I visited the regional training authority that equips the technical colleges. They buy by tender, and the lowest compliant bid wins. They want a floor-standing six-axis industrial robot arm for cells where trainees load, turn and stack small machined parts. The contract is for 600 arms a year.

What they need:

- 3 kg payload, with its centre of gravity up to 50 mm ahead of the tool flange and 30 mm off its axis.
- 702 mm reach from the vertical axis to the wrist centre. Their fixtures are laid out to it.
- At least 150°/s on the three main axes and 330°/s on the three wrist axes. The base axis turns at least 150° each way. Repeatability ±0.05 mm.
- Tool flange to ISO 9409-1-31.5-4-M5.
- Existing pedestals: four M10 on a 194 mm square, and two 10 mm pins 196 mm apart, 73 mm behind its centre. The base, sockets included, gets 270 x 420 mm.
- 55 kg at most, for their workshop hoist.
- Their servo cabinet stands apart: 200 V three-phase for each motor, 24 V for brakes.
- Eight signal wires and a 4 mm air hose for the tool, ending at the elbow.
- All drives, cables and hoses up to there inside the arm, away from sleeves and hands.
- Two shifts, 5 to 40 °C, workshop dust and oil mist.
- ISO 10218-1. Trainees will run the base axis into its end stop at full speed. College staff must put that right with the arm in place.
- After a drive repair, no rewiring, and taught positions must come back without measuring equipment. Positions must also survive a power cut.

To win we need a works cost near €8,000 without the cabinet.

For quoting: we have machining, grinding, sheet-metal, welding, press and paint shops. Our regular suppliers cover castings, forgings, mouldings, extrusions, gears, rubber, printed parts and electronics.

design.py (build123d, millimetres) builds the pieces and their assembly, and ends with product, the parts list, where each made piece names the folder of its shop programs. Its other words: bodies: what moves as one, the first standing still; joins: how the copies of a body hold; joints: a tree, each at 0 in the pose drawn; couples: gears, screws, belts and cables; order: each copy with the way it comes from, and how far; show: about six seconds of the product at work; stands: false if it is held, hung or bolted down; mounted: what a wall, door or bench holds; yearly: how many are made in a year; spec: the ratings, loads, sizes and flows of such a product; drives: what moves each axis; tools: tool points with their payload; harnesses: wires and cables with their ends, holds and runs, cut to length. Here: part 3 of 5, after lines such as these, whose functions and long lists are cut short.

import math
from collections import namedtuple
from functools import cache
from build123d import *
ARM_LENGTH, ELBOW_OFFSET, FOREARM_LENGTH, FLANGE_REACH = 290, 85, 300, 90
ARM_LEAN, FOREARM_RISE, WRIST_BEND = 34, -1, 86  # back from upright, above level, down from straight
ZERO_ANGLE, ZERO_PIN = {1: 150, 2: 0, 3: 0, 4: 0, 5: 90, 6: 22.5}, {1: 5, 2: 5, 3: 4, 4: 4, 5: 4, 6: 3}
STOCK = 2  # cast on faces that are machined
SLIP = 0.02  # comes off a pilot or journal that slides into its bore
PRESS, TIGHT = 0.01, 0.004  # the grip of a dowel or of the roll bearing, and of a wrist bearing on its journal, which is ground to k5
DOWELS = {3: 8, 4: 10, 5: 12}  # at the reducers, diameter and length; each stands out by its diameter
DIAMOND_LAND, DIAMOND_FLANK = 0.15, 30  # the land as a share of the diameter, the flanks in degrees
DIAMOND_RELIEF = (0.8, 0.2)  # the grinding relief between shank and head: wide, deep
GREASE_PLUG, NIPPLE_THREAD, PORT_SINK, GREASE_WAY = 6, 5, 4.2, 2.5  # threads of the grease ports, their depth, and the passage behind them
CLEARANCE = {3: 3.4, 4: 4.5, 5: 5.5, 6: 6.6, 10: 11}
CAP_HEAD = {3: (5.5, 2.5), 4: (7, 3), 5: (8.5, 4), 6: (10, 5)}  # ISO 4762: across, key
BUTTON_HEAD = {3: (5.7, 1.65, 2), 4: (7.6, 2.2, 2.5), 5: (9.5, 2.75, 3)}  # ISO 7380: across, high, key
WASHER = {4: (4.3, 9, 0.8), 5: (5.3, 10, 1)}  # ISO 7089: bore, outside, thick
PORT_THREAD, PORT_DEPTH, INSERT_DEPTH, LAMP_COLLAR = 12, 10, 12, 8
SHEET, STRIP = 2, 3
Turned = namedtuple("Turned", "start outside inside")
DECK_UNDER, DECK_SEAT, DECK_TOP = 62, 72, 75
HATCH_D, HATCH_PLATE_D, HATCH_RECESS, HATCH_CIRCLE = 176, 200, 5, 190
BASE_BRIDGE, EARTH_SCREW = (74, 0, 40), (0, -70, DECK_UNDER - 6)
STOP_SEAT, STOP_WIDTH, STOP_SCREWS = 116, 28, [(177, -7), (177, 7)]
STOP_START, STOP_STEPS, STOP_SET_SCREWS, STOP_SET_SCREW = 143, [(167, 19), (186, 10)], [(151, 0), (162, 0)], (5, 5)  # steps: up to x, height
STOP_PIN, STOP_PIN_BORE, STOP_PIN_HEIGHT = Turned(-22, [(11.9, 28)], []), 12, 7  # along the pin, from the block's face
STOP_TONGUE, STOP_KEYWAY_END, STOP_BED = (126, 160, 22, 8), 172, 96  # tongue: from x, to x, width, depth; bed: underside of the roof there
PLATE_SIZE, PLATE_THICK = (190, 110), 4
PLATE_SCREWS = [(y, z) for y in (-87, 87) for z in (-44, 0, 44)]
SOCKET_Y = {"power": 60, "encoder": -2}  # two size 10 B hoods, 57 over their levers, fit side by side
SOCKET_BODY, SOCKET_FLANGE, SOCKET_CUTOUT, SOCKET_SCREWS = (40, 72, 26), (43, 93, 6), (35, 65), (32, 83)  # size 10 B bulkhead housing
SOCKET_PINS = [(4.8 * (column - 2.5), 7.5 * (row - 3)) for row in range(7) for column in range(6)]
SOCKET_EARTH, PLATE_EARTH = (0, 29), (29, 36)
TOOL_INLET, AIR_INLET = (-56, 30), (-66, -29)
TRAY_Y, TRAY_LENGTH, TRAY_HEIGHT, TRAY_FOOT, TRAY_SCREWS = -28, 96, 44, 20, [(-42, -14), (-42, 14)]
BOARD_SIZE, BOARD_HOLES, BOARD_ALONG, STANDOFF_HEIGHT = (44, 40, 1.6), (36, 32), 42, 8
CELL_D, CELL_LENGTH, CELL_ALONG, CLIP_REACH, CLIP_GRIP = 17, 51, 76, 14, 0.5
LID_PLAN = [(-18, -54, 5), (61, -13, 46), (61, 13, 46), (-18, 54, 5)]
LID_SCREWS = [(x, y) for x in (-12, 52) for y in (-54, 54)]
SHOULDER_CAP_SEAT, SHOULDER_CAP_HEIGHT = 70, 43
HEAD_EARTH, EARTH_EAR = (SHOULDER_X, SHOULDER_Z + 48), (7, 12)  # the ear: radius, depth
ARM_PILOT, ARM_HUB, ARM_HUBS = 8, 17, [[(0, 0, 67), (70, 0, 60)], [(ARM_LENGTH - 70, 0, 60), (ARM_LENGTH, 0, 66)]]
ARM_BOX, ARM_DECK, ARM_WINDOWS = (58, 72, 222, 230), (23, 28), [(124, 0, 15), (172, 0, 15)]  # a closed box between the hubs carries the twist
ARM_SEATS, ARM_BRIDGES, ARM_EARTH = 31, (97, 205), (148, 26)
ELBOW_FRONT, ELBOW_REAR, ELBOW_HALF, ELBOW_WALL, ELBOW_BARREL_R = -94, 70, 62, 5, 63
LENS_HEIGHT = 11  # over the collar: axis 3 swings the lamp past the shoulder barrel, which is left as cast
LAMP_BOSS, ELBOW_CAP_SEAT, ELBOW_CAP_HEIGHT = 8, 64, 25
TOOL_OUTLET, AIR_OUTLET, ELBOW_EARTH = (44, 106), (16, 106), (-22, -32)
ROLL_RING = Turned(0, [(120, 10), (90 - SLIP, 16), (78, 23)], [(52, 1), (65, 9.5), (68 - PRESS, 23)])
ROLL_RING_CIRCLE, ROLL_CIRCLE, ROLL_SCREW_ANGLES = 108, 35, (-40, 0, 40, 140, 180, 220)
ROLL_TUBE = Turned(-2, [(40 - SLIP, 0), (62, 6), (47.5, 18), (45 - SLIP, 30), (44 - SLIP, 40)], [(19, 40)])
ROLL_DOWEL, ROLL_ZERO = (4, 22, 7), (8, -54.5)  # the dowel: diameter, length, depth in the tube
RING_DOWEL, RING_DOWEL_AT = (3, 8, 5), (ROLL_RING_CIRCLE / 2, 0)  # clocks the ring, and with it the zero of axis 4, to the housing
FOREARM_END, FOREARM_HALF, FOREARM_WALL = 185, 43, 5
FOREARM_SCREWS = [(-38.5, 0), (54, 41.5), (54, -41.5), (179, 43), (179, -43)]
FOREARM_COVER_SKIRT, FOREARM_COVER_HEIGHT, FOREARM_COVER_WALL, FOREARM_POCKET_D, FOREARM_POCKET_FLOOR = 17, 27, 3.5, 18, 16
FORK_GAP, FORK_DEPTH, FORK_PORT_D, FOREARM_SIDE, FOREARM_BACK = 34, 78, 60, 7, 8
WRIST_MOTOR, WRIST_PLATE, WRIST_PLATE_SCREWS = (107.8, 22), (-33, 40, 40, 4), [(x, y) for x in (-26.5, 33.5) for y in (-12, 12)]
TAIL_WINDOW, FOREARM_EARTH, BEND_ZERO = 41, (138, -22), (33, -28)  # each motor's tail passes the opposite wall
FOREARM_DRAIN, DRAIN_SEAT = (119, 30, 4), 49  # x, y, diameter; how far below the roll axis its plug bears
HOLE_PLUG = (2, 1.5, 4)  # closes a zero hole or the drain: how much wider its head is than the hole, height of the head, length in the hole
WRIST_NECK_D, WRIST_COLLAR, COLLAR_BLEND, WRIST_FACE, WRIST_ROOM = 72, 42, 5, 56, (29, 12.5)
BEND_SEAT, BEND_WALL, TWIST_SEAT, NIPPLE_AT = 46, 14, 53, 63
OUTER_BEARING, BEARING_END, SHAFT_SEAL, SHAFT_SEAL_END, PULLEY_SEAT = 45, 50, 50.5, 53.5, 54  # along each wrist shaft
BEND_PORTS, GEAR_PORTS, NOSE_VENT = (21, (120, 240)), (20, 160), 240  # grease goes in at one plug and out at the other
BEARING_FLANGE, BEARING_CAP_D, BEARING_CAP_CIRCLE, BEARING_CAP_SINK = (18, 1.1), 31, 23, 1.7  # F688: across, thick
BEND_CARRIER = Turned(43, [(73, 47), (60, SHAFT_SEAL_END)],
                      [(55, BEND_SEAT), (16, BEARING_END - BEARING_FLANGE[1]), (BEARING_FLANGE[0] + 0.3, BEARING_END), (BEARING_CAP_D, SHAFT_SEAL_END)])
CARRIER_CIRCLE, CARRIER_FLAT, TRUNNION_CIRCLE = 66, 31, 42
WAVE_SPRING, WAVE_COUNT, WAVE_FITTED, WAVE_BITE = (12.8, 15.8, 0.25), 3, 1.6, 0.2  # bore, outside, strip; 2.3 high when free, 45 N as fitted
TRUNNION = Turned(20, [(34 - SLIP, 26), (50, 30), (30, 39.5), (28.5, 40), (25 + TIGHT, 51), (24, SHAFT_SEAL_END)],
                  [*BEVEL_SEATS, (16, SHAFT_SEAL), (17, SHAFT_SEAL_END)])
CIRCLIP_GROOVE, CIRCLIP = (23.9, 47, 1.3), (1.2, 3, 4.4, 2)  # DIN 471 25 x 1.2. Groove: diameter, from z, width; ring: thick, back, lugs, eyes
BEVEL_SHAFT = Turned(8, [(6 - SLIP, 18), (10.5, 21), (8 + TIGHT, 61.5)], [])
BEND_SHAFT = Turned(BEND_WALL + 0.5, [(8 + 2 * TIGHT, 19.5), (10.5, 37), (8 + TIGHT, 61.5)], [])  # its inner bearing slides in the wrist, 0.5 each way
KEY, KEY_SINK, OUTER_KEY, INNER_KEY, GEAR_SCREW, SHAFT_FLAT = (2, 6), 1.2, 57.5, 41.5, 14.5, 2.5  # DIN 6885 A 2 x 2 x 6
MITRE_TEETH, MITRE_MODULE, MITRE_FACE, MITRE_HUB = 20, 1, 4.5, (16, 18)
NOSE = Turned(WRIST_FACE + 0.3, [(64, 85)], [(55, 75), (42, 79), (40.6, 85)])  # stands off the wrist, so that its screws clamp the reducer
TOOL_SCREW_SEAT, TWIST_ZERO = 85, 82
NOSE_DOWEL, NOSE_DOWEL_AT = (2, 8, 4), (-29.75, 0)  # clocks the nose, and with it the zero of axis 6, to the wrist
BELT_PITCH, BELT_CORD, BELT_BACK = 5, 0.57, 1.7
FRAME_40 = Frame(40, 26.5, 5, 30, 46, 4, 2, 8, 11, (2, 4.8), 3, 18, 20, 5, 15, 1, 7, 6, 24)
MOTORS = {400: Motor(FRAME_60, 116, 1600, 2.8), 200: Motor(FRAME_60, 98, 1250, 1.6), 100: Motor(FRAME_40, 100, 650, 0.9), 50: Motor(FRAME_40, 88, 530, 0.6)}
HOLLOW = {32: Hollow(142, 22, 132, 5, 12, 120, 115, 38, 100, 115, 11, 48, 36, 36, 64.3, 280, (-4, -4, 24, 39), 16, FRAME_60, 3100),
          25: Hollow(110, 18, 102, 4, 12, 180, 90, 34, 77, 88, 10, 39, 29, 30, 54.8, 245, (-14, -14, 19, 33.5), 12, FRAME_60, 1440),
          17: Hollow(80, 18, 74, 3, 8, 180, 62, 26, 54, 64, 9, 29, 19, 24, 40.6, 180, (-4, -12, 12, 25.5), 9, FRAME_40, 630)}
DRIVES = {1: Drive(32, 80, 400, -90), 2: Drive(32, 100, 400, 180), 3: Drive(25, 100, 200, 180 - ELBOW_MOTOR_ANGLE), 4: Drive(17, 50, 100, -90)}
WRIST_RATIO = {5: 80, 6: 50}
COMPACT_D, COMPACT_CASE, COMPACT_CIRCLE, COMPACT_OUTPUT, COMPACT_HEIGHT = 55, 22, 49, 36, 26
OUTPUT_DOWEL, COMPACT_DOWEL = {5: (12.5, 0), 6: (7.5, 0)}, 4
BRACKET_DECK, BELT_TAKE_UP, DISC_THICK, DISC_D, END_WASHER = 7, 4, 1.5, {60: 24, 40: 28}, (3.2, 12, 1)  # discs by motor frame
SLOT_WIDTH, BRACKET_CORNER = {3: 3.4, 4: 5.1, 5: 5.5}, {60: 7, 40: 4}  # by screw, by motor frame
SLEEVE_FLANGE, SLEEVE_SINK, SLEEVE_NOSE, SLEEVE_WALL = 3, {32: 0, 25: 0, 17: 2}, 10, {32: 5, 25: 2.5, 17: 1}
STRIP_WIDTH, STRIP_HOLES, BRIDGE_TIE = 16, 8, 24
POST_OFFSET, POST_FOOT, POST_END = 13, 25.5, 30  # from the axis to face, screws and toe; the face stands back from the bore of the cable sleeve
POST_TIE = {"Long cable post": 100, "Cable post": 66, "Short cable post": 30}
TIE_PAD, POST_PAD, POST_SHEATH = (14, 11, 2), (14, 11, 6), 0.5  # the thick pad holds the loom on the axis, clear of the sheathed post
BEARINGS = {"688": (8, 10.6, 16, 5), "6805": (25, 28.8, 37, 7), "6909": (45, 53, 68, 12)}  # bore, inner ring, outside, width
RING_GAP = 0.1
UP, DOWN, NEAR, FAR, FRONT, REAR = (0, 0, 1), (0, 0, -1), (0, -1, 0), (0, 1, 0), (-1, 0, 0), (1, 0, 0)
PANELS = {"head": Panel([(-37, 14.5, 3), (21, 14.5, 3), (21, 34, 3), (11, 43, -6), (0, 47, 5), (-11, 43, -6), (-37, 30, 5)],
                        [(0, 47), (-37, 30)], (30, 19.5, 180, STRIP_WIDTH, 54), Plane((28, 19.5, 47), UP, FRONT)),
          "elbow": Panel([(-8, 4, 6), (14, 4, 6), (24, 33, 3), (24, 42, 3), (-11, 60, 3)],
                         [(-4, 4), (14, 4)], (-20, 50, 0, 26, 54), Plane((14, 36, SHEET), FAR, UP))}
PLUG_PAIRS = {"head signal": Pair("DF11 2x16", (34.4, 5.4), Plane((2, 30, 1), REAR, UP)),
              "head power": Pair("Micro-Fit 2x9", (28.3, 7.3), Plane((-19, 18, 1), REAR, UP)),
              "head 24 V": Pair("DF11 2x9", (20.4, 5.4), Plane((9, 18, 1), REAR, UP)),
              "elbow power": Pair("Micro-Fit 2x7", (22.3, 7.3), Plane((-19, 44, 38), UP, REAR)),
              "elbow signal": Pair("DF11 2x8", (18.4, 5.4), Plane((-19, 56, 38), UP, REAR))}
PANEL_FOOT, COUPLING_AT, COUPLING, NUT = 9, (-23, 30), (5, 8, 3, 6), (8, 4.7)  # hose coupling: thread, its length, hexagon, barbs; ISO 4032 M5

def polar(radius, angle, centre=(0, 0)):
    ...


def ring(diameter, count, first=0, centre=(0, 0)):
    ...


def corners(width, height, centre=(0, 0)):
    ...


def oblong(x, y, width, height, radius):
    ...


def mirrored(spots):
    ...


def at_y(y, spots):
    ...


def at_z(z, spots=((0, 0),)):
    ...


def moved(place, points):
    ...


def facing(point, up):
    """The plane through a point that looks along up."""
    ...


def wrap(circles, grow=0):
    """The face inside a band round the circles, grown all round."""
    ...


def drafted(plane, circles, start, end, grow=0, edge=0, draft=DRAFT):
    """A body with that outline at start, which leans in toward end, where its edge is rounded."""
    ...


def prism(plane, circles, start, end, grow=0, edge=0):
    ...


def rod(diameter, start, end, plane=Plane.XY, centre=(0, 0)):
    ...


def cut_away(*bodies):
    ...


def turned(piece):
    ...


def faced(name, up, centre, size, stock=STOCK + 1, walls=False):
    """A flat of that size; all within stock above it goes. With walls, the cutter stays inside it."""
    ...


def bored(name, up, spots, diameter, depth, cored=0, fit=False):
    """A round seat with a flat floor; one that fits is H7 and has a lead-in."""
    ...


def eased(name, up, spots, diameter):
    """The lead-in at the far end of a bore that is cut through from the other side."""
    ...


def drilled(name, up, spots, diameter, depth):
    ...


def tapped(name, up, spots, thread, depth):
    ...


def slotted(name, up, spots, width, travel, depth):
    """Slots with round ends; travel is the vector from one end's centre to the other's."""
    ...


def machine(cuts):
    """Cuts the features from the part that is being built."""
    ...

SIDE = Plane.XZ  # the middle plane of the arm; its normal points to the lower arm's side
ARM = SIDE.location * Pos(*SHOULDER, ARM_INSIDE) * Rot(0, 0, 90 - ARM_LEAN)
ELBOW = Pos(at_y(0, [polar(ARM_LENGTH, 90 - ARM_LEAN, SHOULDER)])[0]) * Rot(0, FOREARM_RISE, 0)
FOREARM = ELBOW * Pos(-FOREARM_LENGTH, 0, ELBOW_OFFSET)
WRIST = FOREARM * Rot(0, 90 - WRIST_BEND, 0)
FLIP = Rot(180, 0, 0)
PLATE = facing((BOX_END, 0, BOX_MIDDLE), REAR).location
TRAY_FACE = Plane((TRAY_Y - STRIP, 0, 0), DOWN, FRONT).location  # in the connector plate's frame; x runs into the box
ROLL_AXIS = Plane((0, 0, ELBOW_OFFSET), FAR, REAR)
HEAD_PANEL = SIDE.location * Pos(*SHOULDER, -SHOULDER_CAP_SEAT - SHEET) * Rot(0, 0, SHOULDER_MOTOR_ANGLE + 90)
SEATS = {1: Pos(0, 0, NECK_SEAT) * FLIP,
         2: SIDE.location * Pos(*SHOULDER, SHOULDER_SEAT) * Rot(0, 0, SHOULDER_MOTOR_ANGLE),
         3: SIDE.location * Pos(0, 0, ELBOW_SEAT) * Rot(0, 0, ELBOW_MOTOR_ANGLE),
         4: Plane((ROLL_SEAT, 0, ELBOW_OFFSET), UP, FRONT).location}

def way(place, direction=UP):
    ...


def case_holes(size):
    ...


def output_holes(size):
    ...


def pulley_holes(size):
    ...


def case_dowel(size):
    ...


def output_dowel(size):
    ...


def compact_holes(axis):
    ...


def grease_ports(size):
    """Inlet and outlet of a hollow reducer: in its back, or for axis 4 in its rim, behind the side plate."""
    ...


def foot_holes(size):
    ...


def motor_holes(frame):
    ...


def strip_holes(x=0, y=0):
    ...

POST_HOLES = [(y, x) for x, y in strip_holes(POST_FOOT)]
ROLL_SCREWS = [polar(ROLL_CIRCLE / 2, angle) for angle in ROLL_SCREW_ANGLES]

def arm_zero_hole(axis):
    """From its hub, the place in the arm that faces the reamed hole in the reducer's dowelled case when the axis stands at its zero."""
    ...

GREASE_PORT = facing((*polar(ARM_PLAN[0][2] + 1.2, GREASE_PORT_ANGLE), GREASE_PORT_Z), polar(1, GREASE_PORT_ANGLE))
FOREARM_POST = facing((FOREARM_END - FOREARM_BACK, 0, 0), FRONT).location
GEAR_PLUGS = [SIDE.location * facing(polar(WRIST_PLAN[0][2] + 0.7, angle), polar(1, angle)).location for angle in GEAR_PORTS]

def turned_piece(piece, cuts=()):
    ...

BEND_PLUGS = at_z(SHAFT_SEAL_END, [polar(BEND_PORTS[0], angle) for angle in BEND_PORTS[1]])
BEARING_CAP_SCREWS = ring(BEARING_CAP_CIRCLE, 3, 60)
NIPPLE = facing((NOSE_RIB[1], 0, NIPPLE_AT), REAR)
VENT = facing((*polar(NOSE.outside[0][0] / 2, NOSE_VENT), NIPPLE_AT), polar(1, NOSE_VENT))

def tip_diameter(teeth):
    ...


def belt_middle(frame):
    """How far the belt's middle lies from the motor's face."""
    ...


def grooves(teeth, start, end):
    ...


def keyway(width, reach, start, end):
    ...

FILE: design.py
def make_pulley_disc(frame):
    with BuildPart() as disc:
        with BuildSketch():
            Circle(DISC_D[frame.side] / 2)
            Circle(CLEARANCE[frame.end_screw] / 2, mode=Mode.SUBTRACT)
        extrude(amount=DISC_THICK)
    return disc.part


def reducer_pulley_blank(size):
    """Its flange and the motor pulley's guide the belt from opposite sides, so that the motor's pulley can be lowered into the belt."""
    unit, frame, tip = HOLLOW[size], HOLLOW[size].frame, tip_diameter(HOLLOW[size].teeth)
    return Turned(-frame.rim, [(round(tip) + 3, 0), (tip, frame.face)], [(unit.wave, 2), (unit.bore - 1, frame.face)])


def reducer_pulley_cuts(size):
    face = HOLLOW[size].frame.face
    return [drilled("wave generator screws", UP, at_z(face, pulley_holes(size)), CLEARANCE[3], face - 1.5)]


def make_reducer_pulley(size):
    with BuildPart() as pulley:
        add(turned(reducer_pulley_blank(size)))
        cut_away(grooves(HOLLOW[size].teeth, 0, HOLLOW[size].frame.face))
        machine(reducer_pulley_cuts(size))
    return pulley.part


def sleeve_blank(size):
    unit = HOLLOW[size]
    flange, tube = unit.height - SLEEVE_SINK[size], unit.bore - 2
    end = unit.height + SLEEVE_NOSE
    return Turned(BRACKET_DECK + 1 - unit.spigot_length - unit.frame.deck, [(tube, flange - SLEEVE_FLANGE), (unit.wave + 10.9, flange), (tube, end)], [(tube - 2 * SLEEVE_WALL[size], end)])


def make_sleeve(size):
    return turned_piece(sleeve_blank(size))


def motor_on_bracket(axis):
    unit = HOLLOW[DRIVES[axis].size]
    return Pos(unit.centres, 0, unit.frame.deck) * FLIP * Rot(0, 0, DRIVES[axis].clock)


def bracket_plan(axis):
    unit = HOLLOW[DRIVES[axis].size]
    feet = [(x + math.copysign(1, x), y, unit.leg / 2) for x, y in foot_holes(DRIVES[axis].size)]
    radius = BRACKET_CORNER[unit.frame.side]
    square = moved(motor_on_bracket(axis), at_z(0, oblong(0, 0, unit.frame.side, unit.frame.side, radius)))
    deck = [(corner.X, corner.Y, radius) for corner in square if corner.X > unit.centres - 10]
    return sorted(feet + deck, key=lambda circle: math.atan2(circle[1], circle[0] - unit.centres / 2))


def bracket_cuts(axis):
    size = DRIVES[axis].size
    unit, frame = HOLLOW[size], HOLLOW[size].frame
    under, legs_end, slot = frame.deck - BRACKET_DECK, unit.feet[2] + unit.leg / 2 + 1, (SLOT_WIDTH[unit.screw], (BELT_TAKE_UP, 0, 0), frame.deck / 2)
    return [faced("belt tunnel", DOWN, (10, 0, under), (110, 2 * unit.feet[3] - unit.leg), under, walls=True),
            faced("under the motor", DOWN, (legs_end + 45, 0, under), (90, 140), under, walls=True),
            slotted("tensioning slots", DOWN, at_z(0, foot_holes(size)), *slot),
            bored("motor pilot", UP, [Vector(unit.centres, 0, frame.deck)], frame.pilot, BRACKET_DECK + 1, fit=True),
            slotted("open cable way", UP, [Vector(-10, 0, frame.deck)], unit.bore - 2, (20, 0, 0), BRACKET_DECK + 1),
            slotted("tensioning slots", UP, at_z(frame.deck, foot_holes(size)), *slot),
            tapped("motor screws", UP, moved(motor_on_bracket(axis), at_z(0, motor_holes(frame))), frame.screw, BRACKET_DECK + 2),
            tapped("cable post screws", UP, at_z(frame.deck, POST_HOLES), 3, BRACKET_DECK + 1)]


def make_motor_bracket(axis):
    with BuildPart() as bracket:
        extrude(wrap(bracket_plan(axis)), HOLLOW[DRIVES[axis].size].frame.deck)
        machine(bracket_cuts(axis))
    return bracket.part


def make_wrist_motor_plate():
    first, last, width, thick = WRIST_PLATE
    with BuildPart() as plate:
        with BuildSketch():
            add(wrap(oblong((first + last) / 2, 0, last - first, width, 5)))
            Circle(FRAME_40.pilot / 2 + 0.2, mode=Mode.SUBTRACT)
            with Locations(WRIST_PLATE_SCREWS):
                SlotCenterToCenter(BELT_TAKE_UP, CLEARANCE[3], mode=Mode.SUBTRACT)
        extrude(amount=thick)
        machine(wrist_motor_plate_cuts())
    return plate.part


def wrist_motor_plate_cuts():
    return [tapped("motor screws", DOWN, at_z(0, motor_holes(FRAME_40)), FRAME_40.screw, WRIST_PLATE[3] + 2)]


# ================================================================ stop and sheet metal
def stop_plan():
    start, end = STOP_TONGUE[0], STOP_STEPS[-1][0]
    return oblong((start + end) / 2, 0, end - start, STOP_WIDTH, 3)


def stop_tongue():
    first, last, wide, _ = STOP_TONGUE
    half = (wide - SLIP) / 2
    return [(first + 3, 3 - half, 3), (last - wide / 2, 0, half), (first + 3, half - 3, 3)]


STOP_MOUTH = Vector(STOP_START, 0, STOP_PIN_HEIGHT)


def stop_block_cuts():
    (back, top), (_, low) = STOP_STEPS
    return [faced("over the tongue", UP, (STOP_START - 15, 0, 0), (30, STOP_WIDTH + 40), top, walls=True),
            faced("step", UP, (back + 15, 0, low), (30, STOP_WIDTH + 40), top - low, walls=True),
            drilled("screws", UP, at_z(low, STOP_SCREWS), CLEARANCE[6], low + 0.3),
            bored("stop pin", FRONT, [STOP_MOUTH], STOP_PIN_BORE, -STOP_PIN.start), eased("stop pin", FRONT, [STOP_MOUTH], STOP_PIN_BORE),
            tapped("set screws", UP, at_z(top, STOP_SET_SCREWS), STOP_SET_SCREW[0], 8.5)]


def make_stop_block():
    with BuildPart() as block:
        add(prism(Plane.XY, stop_plan(), 0, STOP_STEPS[0][1]))
        add(prism(Plane.XY, stop_tongue(), -STOP_TONGUE[3], 0))
        machine(stop_block_cuts())
    return block.part


def make_stop_pin():
    return turned_piece(STOP_PIN)


def flat_plate(outline, holes):
    with BuildPart() as plate:
        with BuildSketch():
            add(wrap(outline))
            with Locations(holes):
                Circle(CLEARANCE[4] / 2, mode=Mode.SUBTRACT)
        extrude(amount=SHEET)
    return plate.part


def make_head_lid():
    return flat_plate(LID_PLAN, LID_SCREWS)


def make_bottom_plate():
    return flat_plate([(0, 0, HATCH_PLATE_D / 2)], ring(HATCH_CIRCLE, 4, 45))


def socket_screws():
    return [spot for y in SOCKET_Y.values() for spot in corners(*SOCKET_SCREWS, (y, 0))]


def connector_plate_cuts():
    return [tapped("socket and earth screws", UP, at_z(PLATE_THICK, [*socket_screws(), PLATE_EARTH]), 4, PLATE_THICK + 2),
            tapped("tool socket and air union", UP, at_z(PLATE_THICK, [TOOL_INLET, AIR_INLET]), PORT_THREAD, PLATE_THICK + 2)]


def make_connector_plate():
    with BuildPart() as plate:
        with BuildSketch():
            RectangleRounded(*PLATE_SIZE, 4)
            with Locations([(y, 0) for y in SOCKET_Y.values()]):
                RectangleRounded(*SOCKET_CUTOUT, 2, mode=Mode.SUBTRACT)
            for spots, thread in ((PLATE_SCREWS, 4), (TRAY_SCREWS, 3)):
                with Locations(spots):
                    Circle(CLEARANCE[thread] / 2, mode=Mode.SUBTRACT)
        extrude(amount=PLATE_THICK)
        machine(connector_plate_cuts())
    return plate.part


def angle_strip(foot, leg, width, thick=STRIP):
    """Sheet bent square, round a radius of its thickness: its foot lies on z = 0 along +x, its leg stands on x = 0."""
    with BuildPart() as strip:
        with BuildSketch(Plane.XZ) as section:
            Polygon((0, 0), (foot, 0), (foot, thick), (thick, thick), (thick, leg), (0, leg), align=None)
            fillet(section.vertices().sort_by_distance((0, 0))[0], 2 * thick)
            fillet(section.vertices().sort_by_distance((thick, thick))[0], thick)
        extrude(amount=width / 2, both=True)
    return strip.part


def tie_notches(plane, along):
    return [rod(5, -10, 10, plane, (along, side * STRIP_WIDTH / 2)) for side in (-1, 1)]


def cable_post_cuts():
    return [drilled("screws", DOWN, at_z(0, strip_holes(POST_FOOT - POST_OFFSET)), CLEARANCE[3], STRIP + 0.5)]


def make_cable_post(name):
    with BuildPart() as post:
        add(angle_strip(POST_END - POST_OFFSET, POST_TIE[name] + POST_PAD[0] / 2, STRIP_WIDTH))
        cut_away(*tie_notches(Plane.ZY, POST_TIE[name]))
        machine(cable_post_cuts())
    return post.part

def make_plug_panel(link):
    panel = PANELS[link]
    x, y, angle, width, length = panel.leg
    with BuildPart() as sheet:
        extrude(wrap(panel.web), SHEET)
        add(Pos(x, y) * Rot(0, 0, angle) * angle_strip(PANEL_FOOT, length, width, SHEET))
        cut_away(*tie_notches(panel.tie, 0), *holes(CLEARANCE[4], 0, SHEET, panel.screws))
        cut_away(*(block(*pair.window, -SHEET, SHEET, plane=pair.place) for name, pair in PLUG_PAIRS.items() if name.startswith(link)))
        if link == "head":
            cut_away(rod(CLEARANCE[COUPLING[0]], 0, SHEET, centre=COUPLING_AT))
    return sheet.part


def make_cable_bridge():
    with BuildPart() as bridge:
        extrude(wrap(oblong(BRIDGE_TIE / 2, 0, BRIDGE_TIE + 12, STRIP_WIDTH, 2)), STRIP)
        cut_away(*tie_notches(Plane.XY, BRIDGE_TIE), *(rod(CLEARANCE[3], 0, STRIP, centre=spot) for spot in strip_holes()))
    return bridge.part


def battery_tray_cuts():
    return [tapped("connector plate screws", DOWN, at_z(0, [(TRAY_Y - y, z) for y, z in TRAY_SCREWS]), 3, STRIP + 2),
            tapped("battery clip screw", FRONT, [Vector(0, 0, CELL_ALONG + CLIP_REACH)], 3, STRIP + 2)]


def make_battery_tray():
    with BuildPart() as tray:
        add(angle_strip(TRAY_FOOT, TRAY_LENGTH, TRAY_HEIGHT))
        cut_away(*(rod(4.2, -5, 5, Plane.ZY, spot) for spot in corners(*BOARD_HOLES, (BOARD_ALONG, 0))))
        machine(battery_tray_cuts())
    return tray.part


def make_battery_board():
    with BuildPart() as board:
        with BuildSketch():
            Rectangle(*BOARD_SIZE[:2])
            with Locations(corners(*BOARD_HOLES)):
                Circle(1.6, mode=Mode.SUBTRACT)
        extrude(amount=BOARD_SIZE[2])
    return board.part


# ================================================================ bought units
def solid(adds, cuts=()):
    with BuildPart() as part:
        add(list(adds))
        if cuts:
            cut_away(*cuts)
    return part.part


def holes(diameter, start, end, spots):
    return [rod(diameter, start, end, centre=spot) for spot in spots]


def block(width, height, start, end, centre=(0, 0), plane=Plane.XY, corner=0.5):
    return prism(plane, oblong(*centre, width, height, corner), start, end)


def hexagon(across_flats, start, end):
    with BuildPart() as part:
        with BuildSketch(Plane.XY.offset(start)):
            RegularPolygon(across_flats / 2, 6, major_radius=False)
        extrude(amount=end - start)
    return part.part


def motor_stations(watts):
    """Where stator, brake and encoder end, behind the motor's face."""
    motor = MOTORS[watts]
    return motor.frame.brake + motor.frame.encoder - motor.length, motor.frame.encoder - motor.length, -motor.length


def motor_sockets(watts):
    """The mouths of the power and the encoder socket."""
    (stator, brake, _), frame = motor_stations(watts), MOTORS[watts].frame
    return Vector(frame.side / 2 + 6, 0, (stator + brake) / 2), Vector(frame.side / 2 + 2, 0, brake - frame.outlet)


def motor_shell(frame, start, end, relieved_to):
    with BuildPart() as shell:
        with BuildSketch(Plane.XY.offset(start)):
            Rectangle(frame.side, frame.side)
            Circle(frame.corner, mode=Mode.INTERSECT)
        extrude(amount=end - start)
        cut_away(*holes(CAP_HEAD[frame.screw][0] + 2.5, start, relieved_to, ring(frame.circle, 4, 45)))
    return shell.part


def make_stator(watts):
    frame, back = MOTORS[watts].frame, motor_stations(watts)[0]
    return solid([motor_shell(frame, back, 0, -frame.flange), rod(frame.pilot - SLIP, 0, 2.5)],
                 [rod(frame.shaft + 3.1, back, 3), rod(frame.side / 2 + 1, back + 7, -9), *holes(CLEARANCE[frame.screw], -frame.flange, 0, motor_holes(frame))])


def make_brake(watts):
    frame, (front, back, _), mouth = MOTORS[watts].frame, motor_stations(watts), motor_sockets(watts)[0]
    return solid([motor_shell(frame, back, front, front), block(13, 10, mouth.X - 7, mouth.X, (0, mouth.Z), Plane.YZ)],
                 [rod(frame.shaft + 4, back, front), rod(0.7 * frame.side + 1, mouth.Z - 2, mouth.Z + 2), block(10.2, 7.2, mouth.X - 6, mouth.X, (0, mouth.Z), Plane.YZ)])


def make_encoder(watts):
    frame, (_, front, back), mouth = MOTORS[watts].frame, motor_stations(watts), motor_sockets(watts)[1]
    return solid([drafted(Plane.XY, [(0, 0, frame.side / 2 - 2.5)], front, back, edge=3), block(13, 8, mouth.X - 8, mouth.X, (0, mouth.Z), Plane.YZ)],
                 [rod(0.6 * frame.side, back + 3, front), block(10, 5.2, mouth.X - 4.5, mouth.X, (0, mouth.Z), Plane.YZ, 0.2)])


def shaft_end(frame):
    return frame.shoulder + frame.rim + frame.face - 0.5


def make_rotor(watts):
    frame, (stator, brake, _), end = MOTORS[watts].frame, motor_stations(watts), shaft_end(MOTORS[watts].frame)
    disc = (stator + brake) / 2
    return solid([rod(frame.shaft + 3, brake - 6, frame.shoulder), rod(frame.shaft - SLIP, 0, end), rod(frame.side / 2, stator + 7.5, -9.5),
                  rod(0.7 * frame.side, disc - 1.5, disc + 1.5), rod(frame.side / 2, brake - 7, brake - 6), keyway(*frame.key, frame.shoulder + 0.5, end - 0.5)],
                 [rod(frame.end_screw, end - 10, end)])


def wave_end(size):
    """How far the wave generator's end stands behind the reducer's seat."""
    unit = HOLLOW[size]
    return unit.spigot_length + unit.frame.deck - belt_middle(unit.frame) - unit.frame.face / 2 + 2


def make_hollow_case(size):
    unit, ports, sunk = HOLLOW[size], grease_ports(size), DOWELS[HOLLOW[size].screw] - HOLLOW[size].screw
    passage = (unit.d - unit.output) / 2 if size == 17 else unit.spigot_length + 4
    return solid([rod(unit.d, 0, unit.flange), rod(unit.spigot - SLIP, -unit.spigot_length, 0)],
                 [rod(unit.wave + 0.1, -unit.spigot_length, 5), rod(unit.output + 0.1, 4, unit.flange), rod(unit.output + 6.1, 6.95, 12.05),
                  rod(unit.output + 5, unit.flange - 3, unit.flange), *holes(CLEARANCE[unit.screw], 0, unit.flange, case_holes(size)),
                  *holes(unit.screw, -unit.spigot_length, 9 - unit.spigot_length, mirrored(foot_holes(size))),
                  *(rod(unit.screw, *ends, centre=case_dowel(size)) for ends in ((0, sunk), (unit.flange - sunk, unit.flange))),
                  *(port * rod(thread, -PORT_SINK, 0) for port, thread in zip(ports, (NIPPLE_THREAD, GREASE_PLUG))),
                  *(port * rod(GREASE_WAY, -passage - 0.2, 0) for port in ports)])


def make_hollow_output(size):
    unit = HOLLOW[size]
    return solid([rod(unit.output - SLIP, 4.5, unit.height), rod(unit.output + 6, 7, 12)],
                 [rod(unit.wave + 0.1, 0, unit.height), rod(0.7 * unit.output + 1, 0, 15), rod(unit.wave + 11, unit.height - SLEEVE_SINK[size] - SLEEVE_FLANGE, unit.height),
                  *holes(unit.screw, unit.height - 2.6 * unit.screw, unit.height, output_holes(size)),
                  rod(unit.screw, unit.height + unit.screw - DOWELS[unit.screw], unit.height, centre=output_dowel(size))])


def make_hollow_wave(size):
    unit, end = HOLLOW[size], -wave_end(size)
    return solid([rod(unit.wave - SLIP, end, unit.height - 6), rod(0.7 * unit.output, 4.5, 14.5)],
                 [rod(unit.bore, end, unit.height), *holes(3, end, end + 8, pulley_holes(size))])


def make_seal(shaft, outside, width):
    """Its lip is drawn as moulded, 0.3 into the shaft."""
    return solid([rod(outside, 0, width)], [rod(shaft - 0.6, 0, width), rod(shaft + 1, 0, width / 2 - 0.5), rod(shaft + 1, width / 2 + 0.5, width)])


def make_hollow_seal(size):
    return make_seal(HOLLOW[size].output, HOLLOW[size].output + 5, 3)


def make_compact_case(axis):
    spots, port = ring(COMPACT_CIRCLE, 6, 30), rod(GREASE_WAY, 10, COMPACT_D, Plane.YZ, (0, NIPPLE_AT - TWIST_SEAT))
    return solid([rod(COMPACT_D - SLIP, 0, COMPACT_CASE)],
                 [rod(COMPACT_OUTPUT + 0.1, 0, COMPACT_CASE), rod(COMPACT_OUTPUT + 5.1, 13.95, 19.05),
                  *(holes(3, 0, 8, spots) if axis == 5 else [*holes(CLEARANCE[3], 0, COMPACT_CASE, spots), port, Rot(0, 0, NOSE_VENT) * port])])


def make_compact_output(axis):
    return solid([rod(COMPACT_OUTPUT - SLIP, 1, COMPACT_HEIGHT), rod(COMPACT_OUTPUT + 5, 14, 19)],
                 [rod(COMPACT_OUTPUT - 2, 0, 15), rod(12, 0, COMPACT_HEIGHT) if axis == 5 else rod(8, COMPACT_HEIGHT - 3, COMPACT_HEIGHT),
                  *holes(3, COMPACT_HEIGHT - 8, COMPACT_HEIGHT, compact_holes(axis)),
                  rod(COMPACT_DOWEL, COMPACT_HEIGHT + COMPACT_DOWEL - DOWELS[COMPACT_DOWEL], COMPACT_HEIGHT, centre=OUTPUT_DOWEL[axis])])


def make_compact_wave(axis):
    start = {5: BEND_SEAT - OUTER_BEARING, 6: BEARING_END - TWIST_SEAT}[axis]  # its hub bears on the shaft's bearing
    return solid([rod(10.5, start, 9), rod(COMPACT_OUTPUT - 2.2, 1.5, 8.5)], [rod(8 + SLIP, start, 9), keyway(KEY[0], FRAME_40.key[1] + 0.1, start, 9)])


def make_mitre_gear():
    """The apex of its pitch cone is the origin."""
    pitch, slant = MITRE_TEETH * MITRE_MODULE / 2, math.sqrt(0.5)
    toe, hub, back = 1 - MITRE_FACE * slant / pitch, MITRE_HUB[0] / 2, MITRE_HUB[1]
    tip, foot = [(pitch + height * slant, pitch - height * slant) for height in (MITRE_MODULE, -2 * MITRE_MODULE)]
    flank = [(-1.25, 0.55), (-0.6, 0.66), (0, 0.86), (0.6, 1.15), (1.3, 1.58)]  # height over the pitch cone, half the gap
    gap = Face(Wire.make_polygon([(pitch + h * slant, w, pitch - h * slant) for h, w in flank + [(h, -w) for h, w in flank[::-1]]]))
    with BuildPart() as space:
        loft([scale(gap, size, about=(0, 0, 0), mode=Mode.PRIVATE) for size in (toe - 0.1, 1.1)])
    with BuildPart() as gear:
        with BuildSketch(Plane.XZ):
            Polygon((3, foot[1] * toe), (foot[0] * toe, foot[1] * toe), (tip[0] * toe, tip[1] * toe), tip, foot, (hub, foot[1]), (hub, back), (3, back), align=None)
        revolve(axis=Axis.Z)
        with PolarLocations(0, MITRE_TEETH):
            add(space.part, mode=Mode.SUBTRACT)
        cut_away(rod(3, 0, hub, Plane.YZ, (0, GEAR_SCREW)))
    return gear.part


def make_belt(driven, frame, centres):
    """Its teeth, which lie in the pulleys' grooves, are left off."""
    wheels = [(0, 0, tip_diameter(driven) / 2), (centres, 0, tip_diameter(frame.teeth) / 2)]
    return solid([prism(Plane.XY, wheels, -frame.belt / 2, frame.belt / 2, BELT_BACK)], [prism(Plane.XY, wheels, -frame.belt, frame.belt)])


def make_ring(bore, outside, width):
    return solid([rod(outside, 0, width)], [rod(bore, 0, width)])


def ball_row(name, play=0):
    """The balls, which hold the rings together endwise, are drawn as a plain collar."""
    bore, _, outside, width = BEARINGS[name]
    return rod((bore + 3 * outside) / 4 + play, 0.3 * width - play / 2, 0.7 * width + play / 2)


def make_inner_ring(name):
    bore, shoulder, _, width = BEARINGS[name]
    return solid([rod(shoulder, 0, width), ball_row(name)], [rod(bore, 0, width)])


def make_outer_ring(name):
    _, shoulder, outside, width = BEARINGS[name]
    return solid([make_ring(shoulder + RING_GAP, outside, width)], [ball_row(name, RING_GAP)])


def make_flanged_ring():
    (across, thick), (_, _, outside, width) = BEARING_FLANGE, BEARINGS["688"]
    return solid([make_outer_ring("688"), Pos(0, 0, width - thick) * make_ring(outside - 1, across, thick)])


def make_wave_spring():
    """Its crests are drawn a little into the bearing that they press."""
    (bore, outside, strip), steps = WAVE_SPRING, 8 * WAVE_COUNT
    rise = WAVE_FITTED + WAVE_BITE - strip
    rims = [Edge.make_spline([Vector(*spot, rise * math.sin(math.pi * WAVE_COUNT * k / steps) ** 2) for k, spot in enumerate(ring(diameter, steps))], periodic=True)
            for diameter in (bore, outside)]
    return solid([Solid.extrude(Face.make_surface_from_curves(*rims), (0, 0, strip))])


def make_circlip():
    (thick, back, lug, eye), radius = CIRCLIP, CIRCLIP_GROOVE[0] / 2
    with BuildPart() as clip:
        with BuildSketch():
            with Locations((-back / 5, 0)):
                Circle(radius + 4 * back / 5)
            with Locations([polar(radius + lug / 2, angle) for angle in (-11, 11)]):
                Circle(lug / 2)
                Circle(eye / 2, mode=Mode.SUBTRACT)
            Circle(radius, mode=Mode.SUBTRACT)
            Rectangle(2 * radius, eye, align=(Align.MIN, Align.CENTER), mode=Mode.SUBTRACT)
        extrude(amount=thick)
    return clip.part


def make_screw(kind, thread, length):
    if kind == "Screw":
        (across, key), high = CAP_HEAD[thread], thread
        with BuildPart() as cap:
            add(rod(across, 0, high))
            chamfer(cap.edges().sort_by(Axis.Z)[-1], thread / 10)
        head = cap.part
    else:
        across, high, key = BUTTON_HEAD[thread]
        head = drafted(Plane.XY, [(0, 0, across / 2)], 0, high, edge=0.85 * high, draft=0)
    return solid([head, rod(thread, -length, 0)], [hexagon(key, 0.45 * high, high)])


def make_set_screw(thread, length):
    return solid([rod(thread, -length, 0)], [hexagon(thread / 2, -0.4 * length, 0)])


def make_diamond_pin(diameter, length, shank):
    """Its lands look along y."""
    head, land = diameter - SLIP, DIAMOND_LAND * diameter
    slope, (wide, deep) = math.tan(math.radians(DIAMOND_FLANK)), DIAMOND_RELIEF
    waist = (land + slope * math.sqrt(head ** 2 - land ** 2)) / 2
    with BuildPart() as pin:
        add([rod(diameter + PRESS, 0, shank), rod(head - 2 * deep, shank, shank + wide), rod(head, shank + wide, length)])
        ends = pin.edges().filter_by(GeomType.CIRCLE).sort_by(Axis.Z)
        chamfer([ends[0], ends[-1]], diameter / 10)
        with BuildSketch(Plane.XY.offset(shank)):
            Circle(diameter)
            Polygon((waist, 0), (0, waist / slope), (-waist, 0), (0, -waist / slope), align=None, mode=Mode.SUBTRACT)
        extrude(amount=length - shank, mode=Mode.SUBTRACT)
    return pin.part


def make_earth_bolt():
    return solid([hexagon(13, 0, 5.3), rod(8, -12, 0)])


def make_key():
    return prism(Plane.XY, [(0, end * (KEY[1] - KEY[0]) / 2, KEY[0] / 2) for end in (-1, 1)], 0, KEY[0])


def make_socket_housing():
    width, height, depth = SOCKET_BODY
    pegs = [rod(5, -width / 2 - 3, width / 2 + 3, Plane.YZ, (y, depth - 10)) for y in (-20, 20)]
    return solid([block(*SOCKET_FLANGE[:2], 0, SOCKET_FLANGE[2], corner=4), block(width, height, 0, depth, corner=6), *pegs],
                 [block(*SOCKET_CUTOUT, 0, depth - 6, corner=2), block(SOCKET_CUTOUT[0] - 3, SOCKET_CUTOUT[1] - 3, 0, depth, corner=2),
                  *holes(CLEARANCE[4], 0, SOCKET_FLANGE[2], corners(*SOCKET_SCREWS))])


def make_socket_insert(male):
    """The power socket has pins and the encoder socket sleeves, so that neither takes the other's cable, and no live pin lies open."""
    front = SOCKET_BODY[2] - 6
    body, contacts = [block(SOCKET_CUTOUT[0] - 1, SOCKET_CUTOUT[1] - 1, -INSERT_DEPTH, 0, corner=2), block(*SOCKET_CUTOUT, 0, front, corner=2)], holes(1.6, front - 8, front, SOCKET_PINS)
    return solid([solid(body, [block(SOCKET_CUTOUT[0] - 4, SOCKET_CUTOUT[1] - 10, front - 8, front)]), *contacts]) if male else solid(body, contacts)


def make_tool_socket():
    return solid([rod(PORT_THREAD, -PORT_DEPTH, 11), hexagon(16, 0, 3)], [rod(9, 4, 11), block(5.2, 10, -PORT_DEPTH, 4.5 - PORT_DEPTH, corner=0.2)])


def make_air_union():
    return solid([rod(PORT_THREAD, -PORT_DEPTH, 0), hexagon(19, 0, 13), rod(14, 0, 20)], [rod(4, -PORT_DEPTH, 20), rod(8, 10, 20)])


def make_hose_coupling():
    thread, length, head, barb = COUPLING
    return solid([rod(thread, -length, 0), hexagon(NUT[0], 0, head), rod(3, -length - barb, head + barb)], [rod(2, -length - barb, head + barb)])


def make_nut():
    return solid([hexagon(NUT[0], 0, NUT[1])], [rod(COUPLING[0], 0, NUT[1])])


def make_post_sheath(name):
    """Shrunk onto the post's leg, from its bend to its pad."""
    start, end = 2 * STRIP, POST_TIE[name] - POST_PAD[0] / 2
    with BuildPart() as sheath:
        with BuildSketch(Plane.XY.offset(start)):
            with Locations((STRIP / 2, 0)):
                RectangleRounded(STRIP + 2 * POST_SHEATH, STRIP_WIDTH + 2 * POST_SHEATH, POST_SHEATH)
                Rectangle(STRIP, STRIP_WIDTH, mode=Mode.SUBTRACT)
        extrude(amount=end - start)
    return sheath.part


def make_lamp_holder():
    return solid([rod(PORT_THREAD, -PORT_DEPTH, 0), drafted(Plane.XY, [(0, 0, 15)], 0, LAMP_COLLAR, edge=1.5)],
                 [make_lamp_lens(), block(4.8, 6.1, -PORT_DEPTH, 4.5 - PORT_DEPTH)])


def make_lamp_lens():
    return solid([drafted(Plane.XY, [(0, 0, 11.6)], LAMP_COLLAR - 2, LAMP_COLLAR + LENS_HEIGHT, edge=10, draft=4), rod(25, LAMP_COLLAR - 3.5, LAMP_COLLAR - 2)])


def make_fork_plug():
    """Its two lips take the fork's wall between them."""
    wall = FOREARM_WALL + 1
    return solid([rod(FORK_PORT_D + 4, -1.5, 0), rod(FORK_PORT_D, 0, wall), rod(FORK_PORT_D + 1.2, wall, wall + 1.5)], [rod(FORK_PORT_D - 5, 1, wall + 2)])


def make_hole_plug(diameter):
    """It is pulled out by its head."""
    lip, high, length = HOLE_PLUG
    return solid([rod(diameter + lip, 0, high), rod(diameter, -length, 0)])


def make_grease_nipple():
    return solid([rod(NIPPLE_THREAD, -3.2, 0), hexagon(7, 0, 2.5), rod(3, 0, 5), drafted(Plane.XY, [(0, 0, 2.5)], 4.5, 8, edge=2)], [rod(1.5, -4, 7)])


def make_cell():
    return rod(CELL_D, -CELL_LENGTH / 2, CELL_LENGTH / 2, Plane.XZ, (0, CELL_D / 2 + 1))


def make_cell_clip():
    """It is drawn as it closes without the cell, which it then pinches."""
    centre = (0, CELL_D / 2 + 1)
    return solid([rod(CELL_D + 2, -6, 6, Plane.XZ, centre), block(CLIP_REACH + 4, 12, 0, STRIP, (CLIP_REACH / 2 + 3, 0))],
                 [rod(CELL_D - CLIP_GRIP, -7, 7, Plane.XZ, centre), rod(CLEARANCE[3], 0, STRIP, centre=(CLIP_REACH, 0))])


# ================================================================ where each copy stands
LINKS = ["base", "head", "lower arm", "elbow", "forearm", "wrist", "flange"]
HOUSING = {1: "head", 2: "head", 3: "elbow", 4: "elbow", 5: "forearm", 6: "forearm"}  # the link that carries each motor
OUTPUT = {1: "base", 2: "lower arm", 3: "lower arm", 4: "forearm"}
HOLLOW_AXES, WRIST_AXES = list(DRIVES), list(WRIST_RATIO)
AXES = HOLLOW_AXES + WRIST_AXES
UNIT = {axis: HOLLOW[drive.size] for axis, drive in DRIVES.items()}
WATTS = {**{axis: drive.watts for axis, drive in DRIVES.items()}, 5: 50, 6: 50}
FRAME = {axis: MOTORS[watts].frame for axis, watts in WATTS.items()}

REDUCER = {axis: (ELBOW if HOUSING[axis] == "elbow" else Pos()) * SEATS[axis] for axis in DRIVES}
OUTPUT_AT = REDUCER | {axis: ARM * Pos(x, 0, ARM_PILOT - UNIT[axis].height) for axis, x in ((2, 0), (3, ARM_LENGTH))}
BRACKET = {axis: REDUCER[axis] * Pos(0, 0, -UNIT[axis].spigot_length) * FLIP for axis in DRIVES}
INPUT_PULLEY = {axis: REDUCER[axis] * Pos(0, 0, 2 - wave_end(drive.size)) * FLIP for axis, drive in DRIVES.items()}
CHEEK = {5: FOREARM * SIDE.location, 6: FOREARM * FLIP * SIDE.location}  # z runs outward along axis 5
WRIST_SIDE = {5: WRIST * SIDE.location, 6: WRIST * FLIP * SIDE.location}
TWIST = WRIST * FLIP  # z runs along axis 6 to the tool
TWIST_SHAFT = TWIST * Rot(0, 0, 180 / MITRE_TEETH + 90 - WRIST_BEND)
BEND_UNIT, TWIST_UNIT = Pos(0, 0, BEND_SEAT) * FLIP, Pos(0, 0, TWIST_SEAT)
MOTOR = {**{axis: BRACKET[axis] * motor_on_bracket(axis) for axis in DRIVES}, **{axis: CHEEK[axis] * Pos(*WRIST_MOTOR, FOREARM_HALF) for axis in CHEEK}}
WRIST_PULLEY = {axis: CHEEK[axis] * Pos(0, 0, FOREARM_HALF) for axis in CHEEK}
ROLL_RING_AT = ELBOW * ROLL_AXIS.offset(ELBOW_FRONT - ROLL_RING.outside[0][1]).location
ROLL_TUBE_AT = REDUCER[4] * Pos(0, 0, UNIT[4].height)
ROLL_FLANGE_AT = FOREARM * Plane.YZ.offset(FOREARM_END).location
PLATE_FACE = PLATE * Pos(0, 0, PLATE_THICK)
BOARD = PLATE * TRAY_FACE * Pos(BOARD_ALONG, 0, STANDOFF_HEIGHT - STRIP)
CELL = PLATE * TRAY_FACE * Pos(CELL_ALONG, 0)
PORTS = {name: [PLATE_FACE * Pos(*inlet), ELBOW * facing(at_y(ELBOW_CAP_SEAT, [outlet])[0], FAR).location]
         for name, inlet, outlet in (("tool", TOOL_INLET, TOOL_OUTLET), ("air", AIR_INLET, AIR_OUTLET))}
POSTS = [BRACKET[axis] * Pos(0, 0, FRAME[axis].deck) for axis in DRIVES] + [FOREARM * FOREARM_POST]  # each on the axis that the harness follows
BRIDGES = [Pos(BASE_BRIDGE) * Rot(0, 180, 0), *(ARM * Pos(x, 0, ARM_SEATS) * Rot(0, 0, 180) for x in ARM_BRIDGES)]
POST_KINDS = ["Long cable post", "Cable post", "Cable post", "Long cable post", "Short cable post"]
POST_COPIES = [f"{kind}-{POST_KINDS[:k + 1].count(kind)}" for k, kind in enumerate(POST_KINDS)]
POST_SETS = [(post, post.replace("-", " sheath-"), f"Post pad-{k}") for k, post in enumerate(POST_COPIES, 1)]
POST_PADS = [place * Plane((0, POST_OFFSET, POST_TIE[kind]), UP, NEAR).location for place, kind in zip(POSTS, POST_KINDS)]
PANEL_AT = {"head": HEAD_PANEL, "elbow": ELBOW * Plane.YZ.offset(ELBOW_REAR).location}
HOSE_COUPLING = HEAD_PANEL * Pos(*COUPLING_AT) * FLIP
TIE_PADS = {f"Cable bridge-{k}": place * Pos(BRIDGE_TIE, 0, STRIP) for k, place in enumerate(BRIDGES, 1)}  # by the copy that each is stuck on
TIE_PADS |= {f"{link.title()} plug panel-1": place * PANELS[link].tie.location for link, place in PANEL_AT.items()}
PAD_ON = {carrier: f"Tie pad-{k}" for k, carrier in enumerate(TIE_PADS, 1)}
EARTHS = {"plate": PLATE * Pos(*PLATE_EARTH) * FLIP * Rot(0, 0, 90), "base": Pos(EARTH_SCREW) * FLIP,  # each lug points along x
          "head": facing(at_y(SHOULDER_CAP_SEAT, [HEAD_EARTH])[0], FAR).location * Rot(0, 0, 40), "lower arm": ARM * Pos(*ARM_EARTH, ARM_SEATS) * Rot(0, 0, 180),
          "elbow": ELBOW * facing(at_y(ELBOW_CAP_SEAT, [ELBOW_EARTH])[0], FAR).location, "forearm": CHEEK[5] * Pos(*FOREARM_EARTH, FOREARM_HALF)}
EARTH_WASHER = {name: f"Washer M4-{k + 1}" for k, name in enumerate(EARTHS)}
WASHERS, BRACKET_WASHERS = {4: list(EARTHS.values()), 5: []}, {}
for axis in (1, 2, 3):  # these washers bridge the tensioning slots
    thread, feet = UNIT[axis].screw, foot_holes(DRIVES[axis].size)
    BRACKET_WASHERS[axis] = [f"Washer M{thread}-{len(WASHERS[thread]) + k + 1}" for k in range(len(feet))]
    WASHERS[thread] += [POSTS[axis - 1] * Pos(*spot) for spot in feet]
STOP_PIN_AT = facing(STOP_MOUTH + (0, 0, STOP_SEAT + (STOP_PIN.outside[0][0] - STOP_PIN_BORE) / 2), FRONT).location  # the set screws press it down in its bore
STOP_SET_SCREWS_AT = [Pos(*spot, STOP_PIN_AT.position.Z + STOP_PIN.outside[0][0] / 2 + STOP_SET_SCREW[1]) for spot in STOP_SET_SCREWS]
ROLL_BEARING_AT, TRUNNION_BEARING_AT = ROLL_TUBE_AT * Pos(0, 0, ROLL_TUBE.outside[2][1]), CHEEK[6] * Pos(0, 0, TRUNNION.outside[3][1])
SHAFT_BEARINGS = [CHEEK[5] * Pos(0, 0, BEND_SHAFT.start)] + [place * Pos(0, 0, z) for place in (CHEEK[6], TWIST) for z in (BEVEL_SHAFT.outside[1][1], OUTER_BEARING)]
KEYS = [place * Plane.YZ.offset(FRAME_40.shaft / 2 - KEY_SINK).location * Pos(0, z)
        for place, z in ((CHEEK[5], INNER_KEY), (CHEEK[5], OUTER_KEY), (CHEEK[6], OUTER_KEY), (TWIST_SHAFT, OUTER_KEY))]


def on_shaft(place, frame, beyond=0):
    """The seat of a pulley on a motor's shaft, or of what lies that far beyond it."""
    return place * Pos(0, 0, frame.shoulder + beyond)


def disc_on(place, frame):
    return on_shaft(place, frame, frame.rim + frame.face)


SCREW_PLACES, SCREW_SETS, SCREWS_OF, FITTING_PLACES, FITTINGS, DOWEL_JOINS = {}, {}, {}, {}, {}, []


def fasten(name, link, size, place, spots=((0, 0),), z=0, kind="Screw"):
    """A set of screws, whose heads bear at z in that frame and look along its z. All go in with thread locker; covers lie on liquid gasket."""
    places = SCREW_PLACES.setdefault((kind, *size), [])
    copies = [f"{kind} M{size[0]}x{size[1]}-{len(places) + k + 1}" for k in range(len(spots))]
    places += [place * Pos(spot[0], spot[1], z) for spot in spots]
    SCREW_SETS[name] = {"put": copies, "from": way(place), "travel": size[1] + 5}
    SCREWS_OF.setdefault(link, []).extend(copies)


def furnish(name, link, piece, *places):
    """Dowels, grease plugs, nipples or hole plugs, each of which goes in along the z of its frame. Gives the last copy."""
    for place in places:
        FITTING_PLACES.setdefault(piece, []).append(place)
        copy = f"{piece}-{len(FITTING_PLACES[piece])}"
        FITTINGS.setdefault(name, []).append({"put": [copy], "from": way(place), "travel": 30})
        SCREWS_OF.setdefault(link, []).append(copy)
    return copy


def radial(x, y, z=0):
    """The frame at that point whose x leads away from the axis."""
    return Pos(x, y, z) * Rot(0, 0, math.degrees(math.atan2(y, x)))


def dowel(name, link, host, mouth, diameter, length=None, sunk=None):
    """A diamond pin that is pressed to the floor of its hole in the host, with its lands square to the radius."""
    length = length or DOWELS[diameter]
    DOWEL_JOINS.append([furnish(name, link, f"Diamond pin {diameter}x{length}", mouth * Pos(0, 0, -(sunk or length - diameter))), host, "press"])


def drive_copy(axis, name):
    return f"{name.format(DRIVES[axis].size)}-{2 if axis == 2 else 1}"


# The pin of each output is pressed into the piece that the output is screwed to, so that no press force passes the crossed roller bearing.
OUTPUT_HOST = {1: "Base-1", 2: "Lower arm-1", 3: "Lower arm-1", 4: "Roll tube-1"}
for axis, unit in UNIT.items():
    size, link = DRIVES[axis].size, HOUSING[axis]
    grip = {1: DECK_SEAT - DECK_UNDER, 4: ROLL_TUBE.outside[1][1]}.get(axis, ARM_HUB - ARM_PILOT)
    washer = WASHER[unit.screw][2] if axis in BRACKET_WASHERS else 0
    fasten(f"case {axis}", link, (unit.screw, 30 if size == 32 else 25), REDUCER[axis], case_holes(size), unit.flange)
    fasten(f"output {axis}", OUTPUT[axis], (unit.screw, 4 * unit.screw), OUTPUT_AT[axis], output_holes(size), unit.height + grip)
    fasten(f"input pulley {axis}", f"input {axis}", (3, 10 if size == 17 else 16), INPUT_PULLEY[axis], pulley_holes(size), unit.frame.face, "Button screw")
    fasten(f"bracket {axis}", link, (unit.screw, 30 if size == 17 else 35), BRACKET[axis], foot_holes(size), unit.frame.deck + washer)
    dowel(f"reducer {axis}", link, drive_copy(axis, "Reducer {} case"), REDUCER[axis] * radial(*case_dowel(size)) * FLIP, unit.screw)
    dowel(OUTPUT_HOST[axis], OUTPUT[axis], OUTPUT_HOST[axis], OUTPUT_AT[axis] * radial(*output_dowel(size), unit.height) * FLIP, unit.screw)
    inlet, outlet = (REDUCER[axis] * port for port in grease_ports(size))
    furnish(f"grease {axis}", link, "Grease nipple", inlet)
    furnish(f"grease {axis}", link, "Grease plug", outlet * Pos(0, 0, GREASE_PLUG - PORT_SINK))
dowel("reducer 5", "wrist", "Bend reducer output-1", WRIST_SIDE[5] * radial(*OUTPUT_DOWEL[5], BEND_SEAT - COMPACT_HEIGHT) * FLIP, COMPACT_DOWEL)
dowel("reducer 6", "flange", "Twist reducer output-1", TWIST * TWIST_UNIT * radial(*OUTPUT_DOWEL[6], COMPACT_HEIGHT), COMPACT_DOWEL)
dowel("roll tube", "forearm", "Roll tube-1", ROLL_TUBE_AT * radial(ROLL_CIRCLE / 2, 0, ROLL_TUBE.outside[-1][1]), *ROLL_DOWEL)
dowel("roll ring", "elbow", "Elbow housing-1", ELBOW * ROLL_AXIS.location * radial(*RING_DOWEL_AT, ELBOW_FRONT) * FLIP, *RING_DOWEL)
dowel("nose", "wrist", "Wrist body-1", TWIST * radial(*NOSE_DOWEL_AT, WRIST_FACE), *NOSE_DOWEL)

furnish("cable grease", "lower arm", "Grease plug", ARM * GREASE_PORT.location)
furnish("grease 5", "forearm", "Grease plug", *(CHEEK[5] * Pos(spot) for spot in BEND_PLUGS))
furnish("gear grease", "wrist", "Grease plug", *(WRIST * port for port in GEAR_PLUGS))
furnish("grease 6", "wrist", "Grease nipple", TWIST * NIPPLE.location)
furnish("grease 6", "wrist", "Grease plug", TWIST * VENT.offset(GREASE_PLUG - PORT_SINK).location)
HOLE_PLUG_JOINS = [[furnish(name, link, f"Hole plug {size}", place), host, "press"] for name, link, host, size, place in (
    ("arm plugs", "lower arm", "Lower arm-1", ZERO_PIN[2], ARM * Pos(*arm_zero_hole(2), ARM_DECK[1])),
    ("arm plugs", "lower arm", "Lower arm-1", ZERO_PIN[3], ARM * Pos(ARM_LENGTH, 0) * Pos(*arm_zero_hole(3), ARM_HUB + STOCK)),
    ("forearm plugs", "forearm", "Forearm-1", ZERO_PIN[5], CHEEK[5] * Pos(*BEND_ZERO, FOREARM_HALF)),
    ("forearm plugs", "forearm", "Forearm-1", FOREARM_DRAIN[2], FOREARM * Pos(*FOREARM_DRAIN[:2], -DRAIN_SEAT) * FLIP))]
for axis, frame in FRAME.items():
    fasten(f"motor {axis}", HOUSING[axis], (frame.screw, 2 * frame.flange), MOTOR[axis] * FLIP, mirrored(motor_holes(frame)), frame.flange)
    fasten(f"motor pulley {axis}", f"rotor {axis}", (frame.end_screw, frame.end_screw + 5), disc_on(MOTOR[axis], frame),
           z=END_WASHER[2] if axis == 4 else DISC_THICK, kind="Button screw")
for axis, link in ((5, "input 5"), (6, "cross shaft")):
    fasten(f"motor plate {axis}", "forearm", (3, 10), MOTOR[axis], WRIST_PLATE_SCREWS, WRIST_PLATE[3])
    fasten(f"carrier {axis}", "forearm", (3, 10), CHEEK[axis], ring(CARRIER_CIRCLE, 4, 45), BEND_CARRIER.outside[0][1])
    fasten(f"input pulley {axis}", link, (3, 8), disc_on(WRIST_PULLEY[axis], FRAME_40), z=DISC_THICK, kind="Button screw")
for number, (place, link) in enumerate(zip(POSTS, HOUSING.values()), 1):
    fasten(f"post {number}", link, (3, 10), place, POST_HOLES, STRIP)
for number, (place, link) in enumerate(zip(BRIDGES, ("base", "lower arm", "lower arm")), 1):
    fasten(f"bridge {number}", link, (3, 8), place, strip_holes(), STRIP, "Button screw")
fasten("case 5", "forearm", (3, 10), CHEEK[5], ring(COMPACT_CIRCLE, 6, 30), BEND_CARRIER.outside[-1][1] - 3.2)
fasten("bearing cap", "forearm", (3, 6), CHEEK[5], BEARING_CAP_SCREWS, SHAFT_SEAL_END - BEARING_CAP_SINK, "Button screw")
fasten("output 5", "wrist", (3, 12), WRIST_SIDE[6], compact_holes(5), -BEND_WALL)
fasten("trunnion", "wrist", (3, 10), WRIST_SIDE[6], ring(TRUNNION_CIRCLE, 6), TRUNNION.outside[1][1])
fasten("wave 6", "input 6", (3, 8), TWIST, z=TWIST_SEAT + 10, kind="Button screw")
fasten("nose", "wrist", (3, 40), TWIST, ring(COMPACT_CIRCLE, 6, 30), NOSE.outside[0][1] - 3.5)
fasten("tool flange", "flange", (3, 12), TWIST, compact_holes(6), TOOL_SCREW_SEAT)
fasten("forearm", "forearm", (5, 30), FOREARM * FOREARM_POST, ROLL_SCREWS)
fasten("roll ring", "elbow", (4, 16), ROLL_RING_AT * FLIP, ring(ROLL_RING_CIRCLE, 8, 22.5))
fasten("near forearm cover", "forearm", (4, 25), CHEEK[5], FOREARM_SCREWS, FOREARM_HALF + FOREARM_POCKET_FLOOR)
fasten("far forearm cover", "forearm", (4, 25), CHEEK[6], FOREARM_SCREWS, FOREARM_HALF + FOREARM_POCKET_FLOOR)
